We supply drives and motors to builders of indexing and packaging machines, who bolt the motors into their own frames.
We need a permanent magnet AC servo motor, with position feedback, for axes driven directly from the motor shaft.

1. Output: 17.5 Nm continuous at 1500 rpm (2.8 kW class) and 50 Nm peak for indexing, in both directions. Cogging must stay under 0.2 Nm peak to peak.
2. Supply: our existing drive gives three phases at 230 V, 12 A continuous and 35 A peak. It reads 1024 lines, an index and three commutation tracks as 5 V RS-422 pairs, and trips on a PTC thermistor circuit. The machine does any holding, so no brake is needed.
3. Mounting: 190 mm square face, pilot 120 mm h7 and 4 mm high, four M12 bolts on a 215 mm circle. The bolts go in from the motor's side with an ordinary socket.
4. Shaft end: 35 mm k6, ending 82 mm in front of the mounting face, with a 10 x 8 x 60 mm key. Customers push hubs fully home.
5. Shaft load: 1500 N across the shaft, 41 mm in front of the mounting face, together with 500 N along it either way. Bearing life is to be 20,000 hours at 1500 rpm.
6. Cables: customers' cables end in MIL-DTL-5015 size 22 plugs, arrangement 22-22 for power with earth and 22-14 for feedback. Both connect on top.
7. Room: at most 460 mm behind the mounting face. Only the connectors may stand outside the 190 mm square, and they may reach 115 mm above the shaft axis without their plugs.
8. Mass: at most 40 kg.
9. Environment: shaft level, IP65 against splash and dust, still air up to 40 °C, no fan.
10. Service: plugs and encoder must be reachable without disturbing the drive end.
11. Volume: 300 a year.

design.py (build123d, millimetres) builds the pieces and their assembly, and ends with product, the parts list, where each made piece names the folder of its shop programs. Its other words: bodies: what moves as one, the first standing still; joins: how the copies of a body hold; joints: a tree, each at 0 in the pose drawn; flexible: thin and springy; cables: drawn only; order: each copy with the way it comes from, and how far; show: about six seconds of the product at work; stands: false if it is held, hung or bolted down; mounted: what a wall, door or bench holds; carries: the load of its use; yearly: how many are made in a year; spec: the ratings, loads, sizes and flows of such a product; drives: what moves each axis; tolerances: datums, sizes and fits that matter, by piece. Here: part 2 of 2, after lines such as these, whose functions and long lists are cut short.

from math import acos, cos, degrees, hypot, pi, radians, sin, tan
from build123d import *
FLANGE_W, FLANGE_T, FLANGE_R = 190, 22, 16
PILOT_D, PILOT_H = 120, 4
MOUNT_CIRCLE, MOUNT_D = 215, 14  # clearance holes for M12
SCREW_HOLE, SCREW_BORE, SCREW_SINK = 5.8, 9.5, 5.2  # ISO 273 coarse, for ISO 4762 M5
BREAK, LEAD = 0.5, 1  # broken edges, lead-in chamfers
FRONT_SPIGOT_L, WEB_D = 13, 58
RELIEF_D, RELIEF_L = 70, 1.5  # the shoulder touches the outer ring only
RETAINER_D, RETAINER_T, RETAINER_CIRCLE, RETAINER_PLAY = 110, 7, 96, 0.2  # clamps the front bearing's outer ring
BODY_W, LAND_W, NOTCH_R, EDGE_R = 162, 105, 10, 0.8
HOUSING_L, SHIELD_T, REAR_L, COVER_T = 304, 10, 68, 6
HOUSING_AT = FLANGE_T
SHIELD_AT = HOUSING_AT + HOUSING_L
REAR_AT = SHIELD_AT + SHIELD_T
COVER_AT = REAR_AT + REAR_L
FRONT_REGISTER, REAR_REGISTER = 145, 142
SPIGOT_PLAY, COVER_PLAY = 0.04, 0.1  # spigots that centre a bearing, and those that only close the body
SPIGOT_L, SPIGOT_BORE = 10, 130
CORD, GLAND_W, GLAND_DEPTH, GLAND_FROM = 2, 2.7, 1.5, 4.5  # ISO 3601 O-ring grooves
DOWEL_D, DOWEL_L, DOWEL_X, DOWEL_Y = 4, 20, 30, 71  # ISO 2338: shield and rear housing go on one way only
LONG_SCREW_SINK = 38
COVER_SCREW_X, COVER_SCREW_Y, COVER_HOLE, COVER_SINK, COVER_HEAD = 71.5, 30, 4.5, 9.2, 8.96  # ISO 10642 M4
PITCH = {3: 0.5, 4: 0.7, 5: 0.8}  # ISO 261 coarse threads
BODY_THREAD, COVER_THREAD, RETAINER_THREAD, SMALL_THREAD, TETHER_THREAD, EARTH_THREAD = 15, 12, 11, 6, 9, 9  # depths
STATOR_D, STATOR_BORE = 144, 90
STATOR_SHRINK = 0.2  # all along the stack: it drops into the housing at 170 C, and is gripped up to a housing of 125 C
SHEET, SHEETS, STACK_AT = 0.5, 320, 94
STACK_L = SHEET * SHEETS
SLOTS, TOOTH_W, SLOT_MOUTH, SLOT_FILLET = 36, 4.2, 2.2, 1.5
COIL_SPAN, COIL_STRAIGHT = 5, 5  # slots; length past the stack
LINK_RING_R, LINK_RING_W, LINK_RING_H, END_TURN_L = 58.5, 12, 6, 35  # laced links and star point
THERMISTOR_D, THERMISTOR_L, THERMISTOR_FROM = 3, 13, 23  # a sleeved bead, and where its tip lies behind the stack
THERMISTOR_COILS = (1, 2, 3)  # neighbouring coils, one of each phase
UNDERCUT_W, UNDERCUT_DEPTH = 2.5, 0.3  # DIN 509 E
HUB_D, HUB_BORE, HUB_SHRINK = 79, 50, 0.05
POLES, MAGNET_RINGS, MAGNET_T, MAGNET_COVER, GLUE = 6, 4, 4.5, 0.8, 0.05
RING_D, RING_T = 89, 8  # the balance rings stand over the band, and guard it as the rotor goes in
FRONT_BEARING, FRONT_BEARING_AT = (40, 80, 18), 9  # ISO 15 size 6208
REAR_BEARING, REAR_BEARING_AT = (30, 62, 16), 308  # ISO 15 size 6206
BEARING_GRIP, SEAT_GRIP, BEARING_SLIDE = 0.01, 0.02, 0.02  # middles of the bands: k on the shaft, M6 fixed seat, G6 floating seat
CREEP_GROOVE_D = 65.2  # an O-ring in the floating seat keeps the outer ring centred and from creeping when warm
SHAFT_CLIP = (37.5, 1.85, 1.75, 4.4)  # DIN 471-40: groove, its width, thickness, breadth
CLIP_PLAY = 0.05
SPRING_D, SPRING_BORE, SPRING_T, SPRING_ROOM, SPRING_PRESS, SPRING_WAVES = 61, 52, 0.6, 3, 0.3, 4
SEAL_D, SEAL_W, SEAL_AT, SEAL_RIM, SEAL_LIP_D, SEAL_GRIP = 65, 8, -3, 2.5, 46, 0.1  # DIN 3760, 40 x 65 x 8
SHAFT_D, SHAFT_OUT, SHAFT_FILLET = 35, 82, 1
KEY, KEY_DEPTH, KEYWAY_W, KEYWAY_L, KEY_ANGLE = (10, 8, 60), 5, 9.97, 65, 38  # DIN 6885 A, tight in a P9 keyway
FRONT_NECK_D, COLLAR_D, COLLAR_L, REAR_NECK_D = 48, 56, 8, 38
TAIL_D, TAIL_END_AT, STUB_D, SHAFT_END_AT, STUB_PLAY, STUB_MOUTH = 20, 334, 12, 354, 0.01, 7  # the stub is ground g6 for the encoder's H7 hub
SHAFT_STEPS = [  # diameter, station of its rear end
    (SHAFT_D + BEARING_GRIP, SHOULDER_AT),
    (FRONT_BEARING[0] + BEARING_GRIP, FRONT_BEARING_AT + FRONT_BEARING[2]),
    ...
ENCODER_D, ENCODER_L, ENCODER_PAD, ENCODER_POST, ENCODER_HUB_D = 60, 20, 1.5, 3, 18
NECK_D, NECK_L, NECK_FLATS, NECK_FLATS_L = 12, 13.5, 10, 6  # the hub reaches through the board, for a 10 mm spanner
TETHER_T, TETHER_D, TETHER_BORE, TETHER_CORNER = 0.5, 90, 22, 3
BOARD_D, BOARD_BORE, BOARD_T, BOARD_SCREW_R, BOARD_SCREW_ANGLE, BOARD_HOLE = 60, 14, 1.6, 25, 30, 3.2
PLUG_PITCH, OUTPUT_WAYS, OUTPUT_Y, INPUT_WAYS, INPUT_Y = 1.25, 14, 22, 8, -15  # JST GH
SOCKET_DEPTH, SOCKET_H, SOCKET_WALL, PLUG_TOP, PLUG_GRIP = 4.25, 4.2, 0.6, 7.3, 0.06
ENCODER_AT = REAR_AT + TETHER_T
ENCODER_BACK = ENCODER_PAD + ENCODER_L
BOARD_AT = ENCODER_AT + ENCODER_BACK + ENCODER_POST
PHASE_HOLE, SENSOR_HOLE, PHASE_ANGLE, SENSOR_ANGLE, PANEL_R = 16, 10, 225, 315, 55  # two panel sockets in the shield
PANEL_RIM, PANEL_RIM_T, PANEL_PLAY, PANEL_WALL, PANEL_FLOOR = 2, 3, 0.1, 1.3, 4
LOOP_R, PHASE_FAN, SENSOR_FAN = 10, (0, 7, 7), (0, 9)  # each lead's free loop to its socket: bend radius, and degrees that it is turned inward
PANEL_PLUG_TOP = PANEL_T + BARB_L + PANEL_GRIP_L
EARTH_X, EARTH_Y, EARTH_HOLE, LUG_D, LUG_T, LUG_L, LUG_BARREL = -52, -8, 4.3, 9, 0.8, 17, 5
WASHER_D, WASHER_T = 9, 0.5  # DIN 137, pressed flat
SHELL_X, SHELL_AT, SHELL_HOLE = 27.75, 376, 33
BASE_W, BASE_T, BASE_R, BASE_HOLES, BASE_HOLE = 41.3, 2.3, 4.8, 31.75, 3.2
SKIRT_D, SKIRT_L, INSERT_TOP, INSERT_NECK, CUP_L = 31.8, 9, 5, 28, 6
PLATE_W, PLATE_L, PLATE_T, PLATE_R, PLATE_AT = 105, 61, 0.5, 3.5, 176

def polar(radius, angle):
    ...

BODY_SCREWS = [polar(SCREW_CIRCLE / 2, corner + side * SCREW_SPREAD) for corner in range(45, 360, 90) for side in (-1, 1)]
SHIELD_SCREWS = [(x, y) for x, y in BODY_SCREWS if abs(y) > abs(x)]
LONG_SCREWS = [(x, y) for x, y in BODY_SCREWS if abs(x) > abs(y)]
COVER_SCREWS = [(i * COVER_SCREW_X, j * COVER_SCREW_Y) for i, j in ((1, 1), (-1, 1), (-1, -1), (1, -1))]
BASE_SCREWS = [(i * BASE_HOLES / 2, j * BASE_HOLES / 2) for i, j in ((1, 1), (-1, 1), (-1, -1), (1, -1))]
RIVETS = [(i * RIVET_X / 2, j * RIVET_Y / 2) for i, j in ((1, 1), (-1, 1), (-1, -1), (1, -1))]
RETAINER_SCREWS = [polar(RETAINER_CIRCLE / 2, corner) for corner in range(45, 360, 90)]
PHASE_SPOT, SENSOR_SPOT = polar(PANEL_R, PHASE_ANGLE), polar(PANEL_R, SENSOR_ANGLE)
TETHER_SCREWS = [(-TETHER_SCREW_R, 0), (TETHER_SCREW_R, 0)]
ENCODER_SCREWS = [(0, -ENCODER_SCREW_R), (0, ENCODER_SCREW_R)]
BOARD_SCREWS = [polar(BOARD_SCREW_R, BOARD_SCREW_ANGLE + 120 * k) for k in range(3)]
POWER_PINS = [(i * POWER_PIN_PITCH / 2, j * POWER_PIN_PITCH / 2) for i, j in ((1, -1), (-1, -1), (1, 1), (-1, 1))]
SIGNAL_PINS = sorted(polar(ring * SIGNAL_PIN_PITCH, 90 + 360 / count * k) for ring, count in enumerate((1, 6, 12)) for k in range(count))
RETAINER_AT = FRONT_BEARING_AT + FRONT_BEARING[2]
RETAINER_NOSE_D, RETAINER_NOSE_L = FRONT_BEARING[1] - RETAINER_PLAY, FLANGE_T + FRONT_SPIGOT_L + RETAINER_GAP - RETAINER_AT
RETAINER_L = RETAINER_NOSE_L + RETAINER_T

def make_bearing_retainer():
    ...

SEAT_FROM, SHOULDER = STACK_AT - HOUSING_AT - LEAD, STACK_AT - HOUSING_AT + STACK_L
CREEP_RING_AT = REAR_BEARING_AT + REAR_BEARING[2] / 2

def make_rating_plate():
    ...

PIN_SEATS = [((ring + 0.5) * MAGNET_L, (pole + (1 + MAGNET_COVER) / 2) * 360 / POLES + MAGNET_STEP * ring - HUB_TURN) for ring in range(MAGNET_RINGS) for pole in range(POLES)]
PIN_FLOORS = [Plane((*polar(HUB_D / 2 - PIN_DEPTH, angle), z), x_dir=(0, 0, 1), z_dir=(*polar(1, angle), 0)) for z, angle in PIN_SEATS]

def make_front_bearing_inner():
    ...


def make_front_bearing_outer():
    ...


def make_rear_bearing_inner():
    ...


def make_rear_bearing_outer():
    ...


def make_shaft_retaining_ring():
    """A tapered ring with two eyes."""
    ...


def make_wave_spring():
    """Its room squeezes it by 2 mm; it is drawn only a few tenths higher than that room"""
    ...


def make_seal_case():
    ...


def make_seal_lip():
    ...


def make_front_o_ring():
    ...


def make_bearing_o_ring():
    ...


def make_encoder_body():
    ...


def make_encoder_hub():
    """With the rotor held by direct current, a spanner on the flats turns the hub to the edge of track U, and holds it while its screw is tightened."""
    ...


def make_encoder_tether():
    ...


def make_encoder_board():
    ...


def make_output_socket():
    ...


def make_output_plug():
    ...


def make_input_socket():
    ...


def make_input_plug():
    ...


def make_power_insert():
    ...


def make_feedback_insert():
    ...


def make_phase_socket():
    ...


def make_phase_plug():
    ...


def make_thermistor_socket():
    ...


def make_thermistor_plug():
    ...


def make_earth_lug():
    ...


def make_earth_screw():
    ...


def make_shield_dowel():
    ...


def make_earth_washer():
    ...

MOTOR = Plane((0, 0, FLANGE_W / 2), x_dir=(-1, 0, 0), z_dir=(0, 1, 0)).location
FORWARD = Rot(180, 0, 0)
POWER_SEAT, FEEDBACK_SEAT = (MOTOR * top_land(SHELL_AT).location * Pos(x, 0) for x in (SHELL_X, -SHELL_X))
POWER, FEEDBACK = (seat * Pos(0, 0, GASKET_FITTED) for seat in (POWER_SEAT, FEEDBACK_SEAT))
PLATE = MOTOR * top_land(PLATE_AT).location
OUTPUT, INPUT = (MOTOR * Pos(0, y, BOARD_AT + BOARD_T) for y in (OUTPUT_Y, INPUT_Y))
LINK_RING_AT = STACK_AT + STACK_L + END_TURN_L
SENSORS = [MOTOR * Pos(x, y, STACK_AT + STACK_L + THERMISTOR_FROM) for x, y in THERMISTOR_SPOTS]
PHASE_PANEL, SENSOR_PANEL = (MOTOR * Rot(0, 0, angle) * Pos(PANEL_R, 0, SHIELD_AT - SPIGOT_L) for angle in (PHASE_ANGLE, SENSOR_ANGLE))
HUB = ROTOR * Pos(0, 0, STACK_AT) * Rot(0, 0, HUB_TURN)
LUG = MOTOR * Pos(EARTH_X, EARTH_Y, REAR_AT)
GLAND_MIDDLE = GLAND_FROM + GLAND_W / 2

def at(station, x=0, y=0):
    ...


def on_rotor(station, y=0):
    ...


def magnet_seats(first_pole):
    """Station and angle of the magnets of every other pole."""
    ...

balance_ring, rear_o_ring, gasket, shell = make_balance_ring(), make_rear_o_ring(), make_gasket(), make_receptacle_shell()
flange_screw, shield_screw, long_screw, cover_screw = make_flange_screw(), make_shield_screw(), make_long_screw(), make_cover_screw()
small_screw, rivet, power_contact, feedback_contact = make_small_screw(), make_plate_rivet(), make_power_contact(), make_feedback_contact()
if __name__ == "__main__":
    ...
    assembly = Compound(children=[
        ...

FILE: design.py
        on_rotor(FRONT_BEARING_AT) * make_front_bearing_inner(),  # Front bearing inner ring-1
        at(FRONT_BEARING_AT) * make_front_bearing_outer(),  # Front bearing outer ring-1
        on_rotor(REAR_BEARING_AT) * make_rear_bearing_inner(),  # Rear bearing inner ring-1
        at(REAR_BEARING_AT) * make_rear_bearing_outer(),  # Rear bearing outer ring-1
        at(RETAINER_AT) * make_bearing_retainer(),  # Bearing retainer-1
        on_rotor(FRONT_BEARING_AT - SHAFT_CLIP[2]) * make_shaft_retaining_ring(),  # Shaft retaining ring-1
        at(REAR_BEARING_AT + REAR_BEARING[2]) * make_wave_spring(),  # Wave spring-1
        at(SEAL_AT) * make_seal_case(),  # Shaft seal case-1
        at(SEAL_AT) * make_seal_lip(),  # Shaft seal lip-1
        at(HOUSING_AT + GLAND_MIDDLE) * make_front_o_ring(),  # Front O-ring-1
        *[at(station) * rear_o_ring for station in (SHIELD_AT - GLAND_MIDDLE, REAR_AT + GLAND_MIDDLE, COVER_AT - GLAND_MIDDLE)],  # Rear O-ring
        at(CREEP_RING_AT) * make_bearing_o_ring(),  # Bearing O-ring-1
        at(REAR_AT) * make_encoder_tether(),  # Encoder tether-1
        at(ENCODER_AT) * make_encoder_body(),  # Encoder body-1
        on_rotor(ENCODER_AT) * make_encoder_hub(),  # Encoder hub-1
        at(BOARD_AT) * make_encoder_board(),  # Encoder board-1
        OUTPUT * make_output_socket(),  # Output socket-1
        OUTPUT * make_output_plug(),  # Output plug-1
        INPUT * make_input_socket(),  # Input socket-1
        INPUT * make_input_plug(),  # Input plug-1
        PHASE_PANEL * make_phase_socket(),  # Phase socket-1
        PHASE_PANEL * make_phase_plug(),  # Phase plug-1
        SENSOR_PANEL * make_thermistor_socket(),  # Thermistor socket-1
        SENSOR_PANEL * make_thermistor_plug(),  # Thermistor plug-1
        LUG * make_earth_lug(),  # Earth lug-1
        POWER_SEAT * gasket,  # Power gasket-1
        POWER * shell,  # Power receptacle-1
        POWER * make_power_insert(),  # Power insert-1
        *[POWER * Pos(x, y) * power_contact for x, y in POWER_PINS],  # Power contact
        FEEDBACK_SEAT * gasket,  # Feedback gasket-1
        FEEDBACK * shell,  # Feedback receptacle-1
        FEEDBACK * make_feedback_insert(),  # Feedback insert-1
        *[FEEDBACK * Pos(x, y) * feedback_contact for x, y in SIGNAL_PINS],  # Feedback contact
        PLATE * make_rating_plate(),  # Rating plate-1
        *[PLATE * Pos(x, y, PLATE_T) * rivet for x, y in RIVETS],  # Plate rivet
        *[at(SCREW_SINK, x, y) * FORWARD * flange_screw for x, y in BODY_SCREWS],  # Flange screw, thread lock
        *[at(REAR_AT - SCREW_SINK, x, y) * shield_screw for x, y in SHIELD_SCREWS],  # Shield screw, thread lock
        *[at(COVER_AT - LONG_SCREW_SINK, x, y) * long_screw for x, y in LONG_SCREWS],  # Long screw, thread lock
        *[at(COVER_AT + COVER_T - (COVER_SINK - COVER_HEAD) / 2, x, y) * cover_screw for x, y in COVER_SCREWS],  # Cover screw, thread lock
        on_rotor(ENCODER_AT + ENCODER_BACK + NECK_L) * flange_screw,  # Encoder hub screw, thread lock-1
        *[at(REAR_AT, x, y) * FORWARD * small_screw for x, y in ENCODER_SCREWS],  # Encoder screw, thread lock
        *[at(ENCODER_AT, x, y) * small_screw for x, y in TETHER_SCREWS],  # Tether screw, thread lock
        *[at(BOARD_AT + BOARD_T, x, y) * small_screw for x, y in BOARD_SCREWS],  # Board screw, thread lock
        *[base * Pos(x, y, BASE_T) * small_screw for base in (POWER, FEEDBACK) for x, y in BASE_SCREWS],  # Receptacle screw, thread lock
        *[at(RETAINER_AT + RETAINER_L, x, y) * shield_screw for x, y in RETAINER_SCREWS],  # Retainer screw, thread lock
        at(SHIELD_AT + (SHIELD_T - DOWEL_L) / 2, DOWEL_X, DOWEL_Y) * make_shield_dowel(),  # Shield dowel-1
        LUG * Pos(0, 0, LUG_T) * make_earth_washer(),  # Earth washer-1
        LUG * Pos(0, 0, LUG_T + WASHER_T) * make_earth_screw(),  # Earth screw-1
    ])


# The product

def copies(name, count, first=1):
    return [f"{name}-{k}" for k in range(first, count + 1)]


def point(place, x=0, y=0, z=0):
    return [round(v, 2) for v in (place * Pos(x, y, z)).position]


def female(size, x, y, start, end):
    return {"male": False, "d": size, "pitch": PITCH[size], "from": [x, y, start], "to": [x, y, end]}


def put(*names, way=None, travel=None, **more):
    step = {"put": [n for name in names for n in ([name] if isinstance(name, str) else name)], **more}
    return {**step, "from": way, "travel": travel} if way else step


def seat(diameter, z, size, **more):
    return {"at": [diameter / 2, 0, z], "size": size, **more}


def level(diameter, z):
    """A face in the chain that sets the retainer's gap, the wave spring's room or the encoder's height."""
    return {"at": [diameter / 2, 0, z], "place": 0.1}


def gland(register, foot, way):
    """The root of a spigot's O-ring groove."""
    return seat(register - 2 * GLAND_DEPTH, foot + way * GLAND_MIDDLE, "h9")


def wire(d, colour, *stations):
    return {"d": d, "finish": f"{colour} plastic", "through": [["frame", where, way] for where, way in stations]}


FRONT, REAR, UP, DOWN = [0, -1, 0], [0, 1, 0], [0, 0, 1], [0, 0, -1]
KEY_WAY = [sin(radians(KEY_ANGLE)), 0, cos(radians(KEY_ANGLE))]
CUP = -SKIRT_L - CUP_L
POWER_WIRE, SIGNAL_WIRE, HEAD_LEAD = 3.2, 1, 2.5  # 2.5 mm2, AWG 26, eight cores
PHASE_POLES, SENSOR_POLES = [polar(POWER_WIRE, 30 - 120 * k) for k in range(3)], [(1.5, 0), (-1.5, 0)]


def heading(place, x=0, y=0, z=0):
    return [round(v, 2) for v in (place * Pos(x, y, z)).position - place.position]


def along_the_ring(radius, height, angles):
    """Points of a lead that is laced to the link ring, with a stitch at each coil, before the winding is impregnated."""
    return [(point(MOTOR, *polar(radius, angle), LINK_RING_AT + height), heading(MOTOR, *polar(1, angle - 90))) for angle in angles]


def service_loop(d, panel, pole, fan):
    """Points of a lead from the lacing on the link ring to its socket: long enough to latch that in while the shield stands off, too short to reach the shaft."""
    place = panel * Pos(*pole, -PANEL_RIM_T) * Rot(0, 0, -fan)
    drop = SHIELD_AT - SPIGOT_L - PANEL_RIM_T - LINK_RING_AT - d / 2 - LOOP_R
    dip = degrees(acos(drop / (2 * LOOP_R)))
    bends = [(-LOOP_R - drop * tan(radians(dip)), -drop, -LOOP_R, [*range(180, -60, -30), -dip]), (-LOOP_R, 0, LOOP_R, range(-30, 120, 30))]  # centre, radius, slopes
    return [(point(place, 0, y + r * v, z - r * u), heading(place, 0, u, v)) for y, z, r, slopes in bends for u, v in (polar(1, slope) for slope in slopes)]


def phase_lead(k, colour):
    return wire(POWER_WIRE, colour, *service_loop(POWER_WIRE, PHASE_PANEL, PHASE_POLES[k], PHASE_FAN[k]))


def phase_tail(k, colour):
    pin = POWER_PINS[(3, 0, 1)[k]]
    x, y = (a + b for a, b in zip(PHASE_SPOT, polar(POWER_WIRE, PHASE_ANGLE + 30 - 120 * k)))
    return wire(POWER_WIRE, colour, (point(PHASE_PANEL, *PHASE_POLES[k], PANEL_PLUG_TOP), REAR), (point(MOTOR, x, y + 24, SHELL_AT + pin[1]), UP), (point(POWER, *pin, CUP), UP))


def bead_end(k, side):
    return point(SENSORS[k], side * 0.6, 0, THERMISTOR_L)


def thermistor_link(k):
    return wire(SIGNAL_WIRE, "white", (bead_end(k, -1), REAR), (bead_end(k + 1, 1), FRONT))


def thermistor_lead(k):
    side, coil_pitch = 1 - 2 * k, 2 * 360 // SLOTS
    radius, bead = LINK_RING_R + side * THERMISTOR_D, round((2 * THERMISTOR_COILS[2 * k] + COIL_SPAN / 2) * 360 / SLOTS)
    stitches = range(bead - coil_pitch, SENSOR_ANGLE - 360 - 1, -coil_pitch)
    return wire(SIGNAL_WIRE, "white", (bead_end(2 * k, side), REAR), *along_the_ring(radius, 7, [bead - 7]), *along_the_ring(radius, SIGNAL_WIRE / 2, stitches),
                *service_loop(SIGNAL_WIRE, SENSOR_PANEL, SENSOR_POLES[k], SENSOR_FAN[k]))


def thermistor_tail(k):
    x, y = SENSOR_SPOT
    return wire(SIGNAL_WIRE, "white", (point(SENSOR_PANEL, *SENSOR_POLES[k], PANEL_PLUG_TOP), REAR), (point(MOTOR, x + 1 - 2 * k, y + 24, SHELL_AT), UP),
                (point(FEEDBACK, *SIGNAL_PINS[k], CUP), UP))


def signal_wire(k, colour):
    x = (k - (OUTPUT_WAYS - 1) / 2) * PLUG_PITCH
    pin = sorted(SIGNAL_PINS[-OUTPUT_WAYS:], reverse=True)[k]
    return wire(SIGNAL_WIRE, colour, (point(OUTPUT, x, 0, PLUG_TOP), REAR), (point(OUTPUT, x + 6, 13, PLUG_TOP + 15), [-0.6, 0, 0.8]), (point(FEEDBACK, *pin, CUP), UP))


LAMINATIONS = copies("Stator lamination", SHEETS)
MAGNETS = [copy for name in ("North magnet", "South magnet") for copy in copies(name, POLES // 2 * MAGNET_RINGS)]
MAGNET_DOWELS, THERMISTORS = copies("Magnet dowel", len(PIN_SEATS)), copies("Thermistor", len(SENSORS))
POWER_UNIT = ["Power receptacle-1", "Power insert-1", *copies("Power contact", len(POWER_PINS))]
FEEDBACK_UNIT = ["Feedback receptacle-1", "Feedback insert-1", *copies("Feedback contact", len(SIGNAL_PINS))]
BLACK = "black paint"
ARC_MAGNET = "arc magnet NdFeB N38UH, R44 x R39.55 x 48 degrees x 39.8"
BEARING_6208 = "deep groove ball bearing 6208-2RS C3, 40 x 80 x 18"
BEARING_6206 = "deep groove ball bearing 6206-2RS C3, 30 x 62 x 16"
SEAL = "radial shaft seal DIN 3760 B 40 x 65 x 8 FKM"
ENCODER = "hollow-shaft optical encoder 5 V, 1024 lines with index and 6-pole commutation tracks"
POWER_PLUG = "box receptacle MS3102E22-22P, 4 pins, 46 A 500 V"
FEEDBACK_PLUG = "box receptacle MS3102E22-14P, 19 pins, 13 A"

product = {
    "name": "Permanent magnet AC servo motor, 2.8 kW, 190 mm flange",
    "yearly": 300,
    "pieces": {
        "Front flange": {"folder": "front_flange", "material": "aluminium 6061-T6", "finish": "aluminium"},
        "Bearing retainer": {"folder": "bearing_retainer", "material": "aluminium 6061-T6", "finish": "aluminium"},
        "Housing": {"folder": "housing", "material": "aluminium 6063-T6", "finish": BLACK},
        "Rear shield": {"folder": "rear_shield", "material": "aluminium 6061-T6", "finish": BLACK},
        "Rear housing": {"folder": "rear_housing", "material": "aluminium 6063-T6", "finish": BLACK},
        "Rear cover": {"folder": "rear_cover", "material": "aluminium 6061-T6", "finish": BLACK},
        "Stator lamination": {"folder": "stator_lamination", "material": "electrical steel M400-50A", "finish": "steel"},
        "Shaft": {"folder": "shaft", "material": "alloy steel 42CrMo4", "finish": "steel"},
        "Rotor hub": {"folder": "rotor_hub", "material": "structural steel S355", "finish": "steel"},
        "Balance ring": {"folder": "balance_ring", "material": "stainless steel 303", "finish": "stainless steel"},
        "Encoder tether": {"folder": "encoder_tether", "material": "stainless spring steel 301", "finish": "stainless steel"},
        "Encoder board": {"folder": "encoder_board", "material": "FR4", "finish": "green plastic"},
        "Power gasket": {"folder": "gasket", "material": "rubber NBR", "finish": "black rubber"},
        "Feedback gasket": {"folder": "gasket", "material": "rubber NBR", "finish": "light grey rubber"},
        "Rating plate": {"folder": "rating_plate", "material": "aluminium 5052-H32", "finish": "aluminium"},
        "Slot liners": {"bought": "set of 36 aramid paper slot liners 0.25 x 168, class H", "material": "aramid paper", "finish": "#e8dfc0 plastic", "grams": 52},
        "Slot wedges": {"bought": "set of 36 U-formed aramid slot wedges 0.35 x 168, class H", "material": "aramid paper", "finish": "#c9b458 plastic", "grams": 18},
        "Stator winding": {"bought": "enamelled copper wire 1.0 mm class H, wound as a three-phase star, 230 V 12 A", "material": "copper", "finish": "copper", "grams": 2600},
        "Thermistor": {"bought": "bead of a triple PTC thermistor 155 C, DIN 44082, sleeved for 2.5 kV", "finish": "blue plastic", "grams": 1},
        "North magnet": {"bought": f"{ARC_MAGNET}, north outward", "material": "neodymium", "finish": "nickel", "grams": 46},
        "South magnet": {"bought": f"{ARC_MAGNET}, south outward", "material": "neodymium", "finish": "nickel", "grams": 46},
        "Magnet dowel": {"bought": "ISO2338 8x10", "material": "stainless steel 304", "finish": "stainless steel"},
        "Rotor band": {"bought": "aramid banding tape with epoxy, 0.3 thick", "material": "fabric", "finish": "#c8a838 plastic", "grams": 18},  # cloth as wound, hard once cured
        "Output key": {"bought": "parallel key DIN 6885 A 10 x 8 x 60", "material": "steel C45", "finish": "steel", "grams": 36},
        "Hub key": {"bought": "parallel key DIN 6885 A 14 x 9 x 100", "material": "steel C45", "finish": "steel", "grams": 95},
        "Front bearing inner ring": {"bought": BEARING_6208, "material": "bearing steel 100Cr6", "finish": "steel", "grams": 110},
        "Front bearing outer ring": {"bought": BEARING_6208, "material": "bearing steel 100Cr6", "finish": "steel", "grams": 260},
        "Rear bearing inner ring": {"bought": BEARING_6206, "material": "bearing steel 100Cr6", "finish": "steel", "grams": 60},
        "Rear bearing outer ring": {"bought": BEARING_6206, "material": "bearing steel 100Cr6", "finish": "steel", "grams": 140},
        "Shaft retaining ring": {"bought": "circlip DIN 471 40 x 1.75", "material": "spring steel", "finish": "blackened steel", "grams": 6, "flexible": True},
        "Wave spring": {"bought": "wave spring washer 61 x 52 x 0.6 for a 6206 bearing, free height 5, 170 N at 3", "material": "spring steel", "finish": "blackened steel", "grams": 3, "flexible": True},
        "Shaft seal case": {"bought": SEAL, "material": "stainless steel 304", "finish": "steel", "grams": 30},
        "Shaft seal lip": {"bought": SEAL, "material": "rubber FKM", "finish": "black rubber", "grams": 4},
        "Front O-ring": {"bought": "ORING 142x2", "material": "rubber FKM"},
        "Rear O-ring": {"bought": "ORING 139x2", "material": "rubber FKM"},
        "Bearing O-ring": {"bought": "ORING 62x2", "material": "rubber FKM"},
        "Encoder body": {"bought": ENCODER, "material": "aluminium", "finish": "aluminium", "grams": 110, "threads": [
            *[female(3, x, y, 0, TETHER_THREAD) for x, y in ENCODER_SCREWS],
            *[female(3, x, y, ENCODER_BACK + ENCODER_POST, ENCODER_BACK + ENCODER_POST - TETHER_THREAD) for x, y in BOARD_SCREWS]]},
        "Encoder hub": {"bought": ENCODER, "material": "stainless steel 304", "finish": "steel", "grams": 33},
        "Output socket": {"bought": "header JST BM14B-GHS-TBT, 14 ways", "finish": "white plastic", "grams": 0.6},
        "Output plug": {"bought": "keyed plug JST GHR-14V-S, 14 ways", "finish": "white plastic", "grams": 0.4},
        "Input socket": {"bought": "header JST BM08B-GHS-TBT, 8 ways", "finish": "white plastic", "grams": 0.4},
        "Input plug": {"bought": "keyed plug JST GHR-08V-S, 8 ways", "finish": "white plastic", "grams": 0.2},
        "Phase socket": {"bought": "keyed snap-in panel socket, 3 crimp contacts, 40 A 500 V 125 C", "material": "PA6 V0", "finish": "white plastic", "grams": 8},
        "Phase plug": {"bought": "keyed plug, 3 crimp contacts, 40 A 500 V 125 C", "material": "PA6 V0", "finish": "white plastic", "grams": 10},
        "Thermistor socket": {"bought": "keyed snap-in panel socket, 2 crimp contacts, 3 A 125 C", "material": "PA6 V0", "finish": "white plastic", "grams": 2},
        "Thermistor plug": {"bought": "keyed plug, 2 crimp contacts, 3 A 125 C", "material": "PA6 V0", "finish": "white plastic", "grams": 2},
        "Earth lug": {"bought": "ring terminal DIN 46234 4-2.5", "material": "copper", "finish": "tin", "grams": 1.5},
        "Power receptacle": {"bought": POWER_PLUG, "material": "aluminium", "finish": "#7d7c6a paint", "grams": 24},
        "Power insert": {"bought": POWER_PLUG, "material": "rubber CR", "finish": "#22241c plastic", "grams": 13},
        "Power contact": {"bought": POWER_PLUG, "material": "copper", "finish": "silver", "grams": 3.5},
        "Feedback receptacle": {"bought": FEEDBACK_PLUG, "material": "aluminium", "finish": "#7d7c6a paint", "grams": 24},
        "Feedback insert": {"bought": FEEDBACK_PLUG, "material": "rubber CR", "finish": "#22241c plastic", "grams": 13},
        "Feedback contact": {"bought": FEEDBACK_PLUG, "material": "copper", "finish": "silver", "grams": 0.6},
        "Plate rivet": {"bought": "round-head drive rivet 2.5 x 5 with a knurled shank", "material": "steel", "finish": "nickel", "grams": 0.3},
        "Flange screw, thread lock": {"bought": "ISO4762 M5x30", "finish": "steel"},
        "Shield screw, thread lock": {"bought": "ISO4762 M5x16"},
        "Long screw, thread lock": {"bought": "ISO4762 M5x50"},
        "Cover screw, thread lock": {"bought": "ISO10642 M4x16", "finish": "blackened steel"},
        "Encoder hub screw, thread lock": {"bought": "ISO4762 M5x30"},
        "Encoder screw, thread lock": {"bought": "ISO7045 M3x8"},
        "Tether screw, thread lock": {"bought": "ISO7045 M3x8"},
        "Board screw, thread lock": {"bought": "ISO7045 M3x8"},
        "Receptacle screw, thread lock": {"bought": "ISO7045 M3x8", "finish": "blackened steel"},
        "Retainer screw, thread lock": {"bought": "ISO4762 M5x16"},
        "Shield dowel": {"bought": "ISO2338 4x20"},
        "Earth washer": {"bought": "DIN137 M4"},
        "Earth screw": {"bought": "ISO7045 M4x8"},
    },
    "bodies": {
        "frame": ["Front flange-1", "Housing-1"],
        "rotor": ["Shaft-1", "Output key-1", "Hub key-1", "Rotor hub-1", *copies("Balance ring", 2), *MAGNETS, *MAGNET_DOWELS, "Rotor band-1", "Front bearing inner ring-1",
                  "Rear bearing inner ring-1", "Shaft retaining ring-1", "Encoder hub-1", "Encoder hub screw, thread lock-1"],
    },
    "joins": [
        *[[a, b, "weld"] for a, b in zip(LAMINATIONS, LAMINATIONS[1:])],  # laser seams along the notches
        *[[sheet, "Housing-1", "press"] for sheet in LAMINATIONS[:SHEETS - round(UNDERCUT_W / SHEET)]],  # shrunk into the heated housing
        ["Slot liners-1", LAMINATIONS[SHEETS // 2], "glue"],
        *[[piece, "Slot liners-1", "glue"] for piece in ("Stator winding-1", "Slot wedges-1")],
        *[[bead, "Stator winding-1", "glue"] for bead in THERMISTORS],  # laced into the coils' noses before they are impregnated
        *[[piece, "Shaft-1", "press"] for piece in ("Rotor hub-1", "Balance ring-1", "Balance ring-2", "Output key-1", "Front bearing inner ring-1", "Rear bearing inner ring-1")],
        *[[piece, "Rotor hub-1", "glue"] for piece in MAGNET_DOWELS + MAGNETS],
        *[["Rotor band-1", magnet, "glue"] for magnet in MAGNETS],
        ["Front bearing outer ring-1", "Front flange-1", "press"],
        ["Shaft seal case-1", "Front flange-1", "press"],
        ["Shield dowel-1", "Rear shield-1", "press"],
        *[[rivet, "Housing-1", "press"] for rivet in copies("Plate rivet", 4)],
        *[[f"{side} socket-1", "Encoder board-1", "solder"] for side in ("Output", "Input")],
        *[[f"{side} socket-1", "Rear shield-1", "snap"] for side in ("Phase", "Thermistor")],
        *[[f"{side} plug-1", f"{side} socket-1", "press"] for side in ("Output", "Input", "Phase", "Thermistor")],
    ],
    "joints": [{"name": "shaft", "type": "hinge", "on": "frame", "moves": "rotor", "at": point(MOTOR), "axis": FRONT}],
    "drives": [{"joint": "shaft", "by": ["Stator winding-1", "North magnet-1"], "rated": 17.5, "peak": 50, "speed": 9000, "brake": False}],
    # Motor rail: three phases from the outside drive, 230 V, 12 A rated, 35 A peak; power pins A, B, C by 2.5 mm2 leads and the 40 A phase plug to the winding's star.
    # Earth: power pin D by a 2.5 mm2 lead to the lug on the rear shield.
    # Encoder rail: 5 V, 0.3 A from the drive, by the feedback receptacle to the board, and on by the eight-core lead to the read head.
    # Signals: A, B, Z, U, V, W from the read head to the board's line drivers, and as six pairs to the feedback receptacle.
    # Thermistor: a bead in each phase, in series, by two wires and their plug to the feedback receptacle, for the drive's trip input. The stop circuit lies in the drive; there is no brake or fan.
    # The drive also holds the fuses and the current limit.
    # The receptacles get their tails on the bench; plugs and lug then drop through the receptacles' holes.
    "cables": [
        *[part(k, colour) for part in (phase_lead, phase_tail) for k, colour in enumerate(("red", "white", "blue"))],
        wire(POWER_WIRE, "green", (point(LUG, 0, LUG_L, LUG_BARREL / 2), UP), (point(MOTOR, -46, 28, 360), [0.3, 0.9, 0.3]), (point(POWER, *POWER_PINS[2], CUP), UP)),
        *[part(k) for part in (thermistor_link, thermistor_lead, thermistor_tail) for k in range(2)],
        *[signal_wire(k, colour) for k, colour in enumerate(("red", "black", "blue", "blue", "green", "green", "yellow", "yellow", "brown", "brown", "grey", "grey", "orange", "orange"))],
        wire(HEAD_LEAD, "grey", (point(at(ENCODER_AT), 0, -ENCODER_D / 2, ENCODER_BACK / 2), DOWN), (point(at(BOARD_AT), 0, -ENCODER_D / 2 - 14, 2), REAR),
             (point(INPUT, 0, -14, PLUG_TOP + 14), UP), (point(INPUT, 0, 0, PLUG_TOP), FRONT)),
    ],
    "order": [
        {"group": "stator", "steps": [
            put(LAMINATIONS[0]),
            *[put(sheet, way=REAR, travel=5) for sheet in LAMINATIONS[1:]],
            put("Slot liners-1", way=REAR, travel=175),
            put("Stator winding-1", in_place="wound"),
            put("Slot wedges-1", way=FRONT, travel=205),
            put(THERMISTORS, way=REAR, travel=20)]},
        {"group": "rotor", "steps": [
            put("Shaft-1"),
            put("Balance ring-1", way=REAR, travel=275),
            put("Hub key-1", way=KEY_WAY, travel=20),
            put("Rotor hub-1", way=REAR, travel=270),
            put("Balance ring-2", way=REAR, travel=110),
            *[put(pin, way=heading(HUB * floor.location, z=1), travel=15) for pin, floor in zip(MAGNET_DOWELS, PIN_FLOORS)],
            *[put(magnet, way=[-x, 0, y], travel=15) for magnet, (_, angle) in zip(MAGNETS, magnet_seats(0) + magnet_seats(1))
              for x, y in [polar(1, KEY_ANGLE + angle + MAGNET_COVER * 180 / POLES)]],
            put("Rotor band-1", in_place="wound"),
            put("Rear bearing inner ring-1", "Rear bearing outer ring-1", way=REAR, travel=55)]},
        {"group": "front end", "steps": [
            put("Front flange-1"),
            put("Front bearing inner ring-1", "Front bearing outer ring-1", way=REAR, travel=35),
            put("Bearing retainer-1", way=REAR, travel=15),
            put(copies("Retainer screw, thread lock", 4), way=REAR, travel=25),
            put("Front O-ring-1", way=REAR, travel=15),
            put("@rotor", way=REAR, travel=135),
            put("Shaft retaining ring-1", way=FRONT, travel=100)]},
        {"group": "shield", "steps": [
            put("Rear shield-1"),
            put("Rear O-ring-1", way=FRONT, travel=25),
            put("Rear O-ring-2", way=REAR, travel=15),
            put("Shield dowel-1", way=REAR, travel=30),
            put("Wave spring-1", way=FRONT, travel=30),
            put("Bearing O-ring-1", way=FRONT, travel=20),
            put("Phase socket-1", "Thermistor socket-1", way=FRONT, travel=45)]},
        {"group": "board", "steps": [
            put("Encoder board-1"),
            put("Output socket-1", "Input socket-1", way=REAR, travel=10)]},
        {"group": "encoder", "steps": [
            put("Encoder body-1", "Encoder hub-1"),
            put("Encoder tether-1", way=FRONT, travel=10),
            put(copies("Encoder screw, thread lock", 2), way=FRONT, travel=15),
            put("@board", way=REAR, travel=15),
            put(copies("Board screw, thread lock", 3), way=REAR, travel=15),
            put("Input plug-1", way=REAR, travel=10)]},
        {"group": "cover", "steps": [put("Rear cover-1"), put("Rear O-ring-3", way=FRONT, travel=15)]},
        put("Housing-1"),
        put("@stator", way=FRONT, travel=280),
        put("@front end", way=FRONT, travel=345),  # the shaft is held between its two centres against the magnets' pull
        put(copies("Flange screw, thread lock", 8), way=FRONT, travel=40),
        put("@shield", way=REAR, travel=60),
        put(copies("Shield screw, thread lock", 4), way=REAR, travel=30),
        put("Shaft seal case-1", "Shaft seal lip-1", way=FRONT, travel=95),
        put("@encoder", way=REAR, travel=35),
        put(copies("Tether screw, thread lock", 2), way=REAR, travel=50),
        put("Encoder hub screw, thread lock-1", way=REAR, travel=40),
        put("Rear housing-1", way=REAR, travel=45),
        put(copies("Long screw, thread lock", 4), way=REAR, travel=95),
        put("Power gasket-1", "Feedback gasket-1", way=UP, travel=10),
        put(POWER_UNIT, way=UP, travel=25),
        put(FEEDBACK_UNIT, way=UP, travel=25),
        put(copies("Receptacle screw, thread lock", 8), way=UP, travel=30),
        put("Earth lug-1", way=REAR, travel=75),
        put("Earth washer-1", way=REAR, travel=75),
        put("Earth screw-1", way=REAR, travel=80),
        put("Phase plug-1", "Thermistor plug-1", way=REAR, travel=90),
        put("Output plug-1", way=REAR, travel=45),
        put("@cover", way=REAR, travel=20),
        put(copies("Cover screw, thread lock", 4), way=REAR, travel=25),
        put("Rating plate-1", way=UP, travel=10),
        put(copies("Plate rivet", 4), way=UP, travel=15),
        put("Output key-1", way=KEY_WAY, travel=15),
    ],
    "show": [
        {"move": {"shaft": 90}, "seconds": 0.8},
        {"move": {"shaft": -90}, "seconds": 1},
        {"move": {"shaft": 360}, "seconds": 1.4},
        {"move": {"shaft": 1440}, "seconds": 3, "steady": True},
    ],
    "tolerances": {
        "Front flange": {"general": "ISO 2768-mK", "datums": [[BODY_W / 2, 0, 0], [PILOT_D / 2, 0, -PILOT_H / 2]], "features": [
            seat(PILOT_D, -PILOT_H / 2, "h7"), seat(SEAL_D, 0, "H8"), seat(FRONT_BEARING[1] - SEAT_GRIP, 2 * FRONT_BEARING_AT, "JS6", position=0.04, ra=0.8),
            seat(FRONT_REGISTER - SPIGOT_PLAY, FLANGE_T + GLAND_FROM / 2, "js6", position=0.04), gland(FRONT_REGISTER, FLANGE_T, 1),
            level(BODY_W, FLANGE_T), level(RELIEF_D + 4 * LEAD, FRONT_BEARING_AT), level(RETAINER_D, FLANGE_T + FRONT_SPIGOT_L)]},
        "Bearing retainer": {"general": "ISO 2768-mK", "datums": [[RELIEF_D / 2 + 2 * LEAD, 0, 0], [RETAINER_NOSE_D / 2, 0, RETAINER_NOSE_L / 2]], "features": [
            seat(RETAINER_NOSE_D, RETAINER_NOSE_L / 2, "h9"), level(RETAINER_CIRCLE, RETAINER_NOSE_L)]},

        "Housing": {"general": "ISO 2768-mK", "datums": [[FRONT_REGISTER / 2 + 3 * LEAD, 0, 0], [FRONT_REGISTER / 2, 0, SPIGOT_L]], "features": [
            seat(FRONT_REGISTER, SPIGOT_L, "H6"), seat(STATOR_D, SHOULDER - STACK_L / 2, "JS6", position=0.06),
            seat(REAR_REGISTER, HOUSING_L - SPIGOT_L, "H6", position=0.06), level(REAR_REGISTER + 6 * LEAD, HOUSING_L)]},
        "Stator lamination": {"general": "ISO 2768-mK", "features": [seat(STATOR_D + STATOR_SHRINK, SHEET / 2, "js6")]},  # ground as a welded stack
        "Rear shield": {"general": "ISO 2768-mK", "datums": [[REAR_REGISTER / 2 + 3 * LEAD, 0, 0], [(REAR_REGISTER - SPIGOT_PLAY) / 2, 0, -GLAND_FROM / 2]], "features": [
            seat(REAR_REGISTER - SPIGOT_PLAY, -GLAND_FROM / 2, "js6"), seat(REAR_BEARING[1] + BEARING_SLIDE, CREEP_RING_AT - SHIELD_AT + GLAND_W, "JS6", position=0.04, ra=0.8),
            seat(REAR_REGISTER - COVER_PLAY, SHIELD_T + GLAND_FROM / 2, "h8"), gland(REAR_REGISTER, 0, -1), gland(REAR_REGISTER, SHIELD_T, 1),
            seat(CREEP_GROOVE_D, CREEP_RING_AT - SHIELD_AT, "H9"), {"at": [DOWEL_X, DOWEL_Y, SHIELD_T / 2], "size": "H7"},
            level(SPRING_BORE, REAR_BEARING_AT + REAR_BEARING[2] + SPRING_ROOM - SHIELD_AT), level(TETHER_D, SHIELD_T)]},
        "Rear housing": {"general": "ISO 2768-mK", "datums": [[REAR_REGISTER / 2 + 3 * LEAD, 0, 0], [REAR_REGISTER / 2, 0, SPIGOT_L]], "features": [
            seat(REAR_REGISTER, SPIGOT_L, "H8", ra=1.6)]},
        "Rear cover": {"general": "ISO 2768-mK", "datums": [[REAR_REGISTER / 2 + 3 * LEAD, 0, 0], [(REAR_REGISTER - COVER_PLAY) / 2, 0, -GLAND_FROM / 2]], "features": [
            seat(REAR_REGISTER - COVER_PLAY, -GLAND_FROM / 2, "h8"), gland(REAR_REGISTER, 0, -1)]},
        "Shaft": {"general": "ISO 2768-mK", "datums": [[FRONT_NECK_D / 2 - 2 * LEAD, 0, SHAFT_STEPS[1][1]], [SHAFT_STEPS[1][0] / 2, 0, 2 * FRONT_BEARING_AT]], "features": [
            seat(SHAFT_STEPS[0][0], -SHAFT_OUT / 2, "js6", position=0.02, ra=0.8),  # 35 k6
            seat(SHAFT_STEPS[1][0], 2 * FRONT_BEARING_AT, "js5", ra=0.4), seat(SHAFT_STEPS[4][0], STACK_AT, "js5", position=0.02),
            seat(SHAFT_STEPS[6][0], REAR_BEARING_AT + REAR_BEARING[2] / 2, "js5", position=0.02, ra=0.4),
            seat(SHAFT_STEPS[8][0], (TAIL_END_AT + SHAFT_END_AT) / 2, "js6", position=0.02, ra=0.8),  # 12 g6
            seat(SHAFT_CLIP[0], FRONT_BEARING_AT - SHAFT_CLIP[2] / 2, "h12"),
            {"at": [SHAFT_CLIP[0] / 2 + BREAK, 0, FRONT_BEARING_AT - SHAFT_CLIP[2] - CLIP_PLAY], "place": CLIP_PLAY},  # the wall that the retaining ring bears on
            level(REAR_NECK_D - 4 * LEAD, REAR_BEARING_AT), level(STUB_MOUTH + 2 * LEAD, SHAFT_END_AT)]},
        **{piece: {"general": "ISO 2768-mK", "features": [{"at": [0, HUB_BORE / 2, RING_T / 2], "size": "JS6"}]} for piece in ("Rotor hub", "Balance ring")},
    },
    "stands": False,
    "mounted": ["Front flange-1"],
    "carries": [{"on": ["Shaft-1"], "newtons": 1500}],
    "spec": {
        "grams": 34000,
        "size": [FLANGE_W, SHAFT_OUT + COVER_AT + COVER_T, None],
        "volts": 230, "watts": 2800, "ip": 65, "rpm": 1500,
        "mates": [["Front flange-1", f"PCD {MOUNT_CIRCLE}"]],
        "loads": [{"on": "Shaft-1", "newtons": 1500, "way": DOWN, "at": point(at(-SHAFT_OUT / 2))},
                  {"on": "Shaft-1", "newtons": 500, "way": REAR, "at": point(at(-SHAFT_OUT))},
                  {"joint": "shaft", "newton_metres": 50}],
    },
}
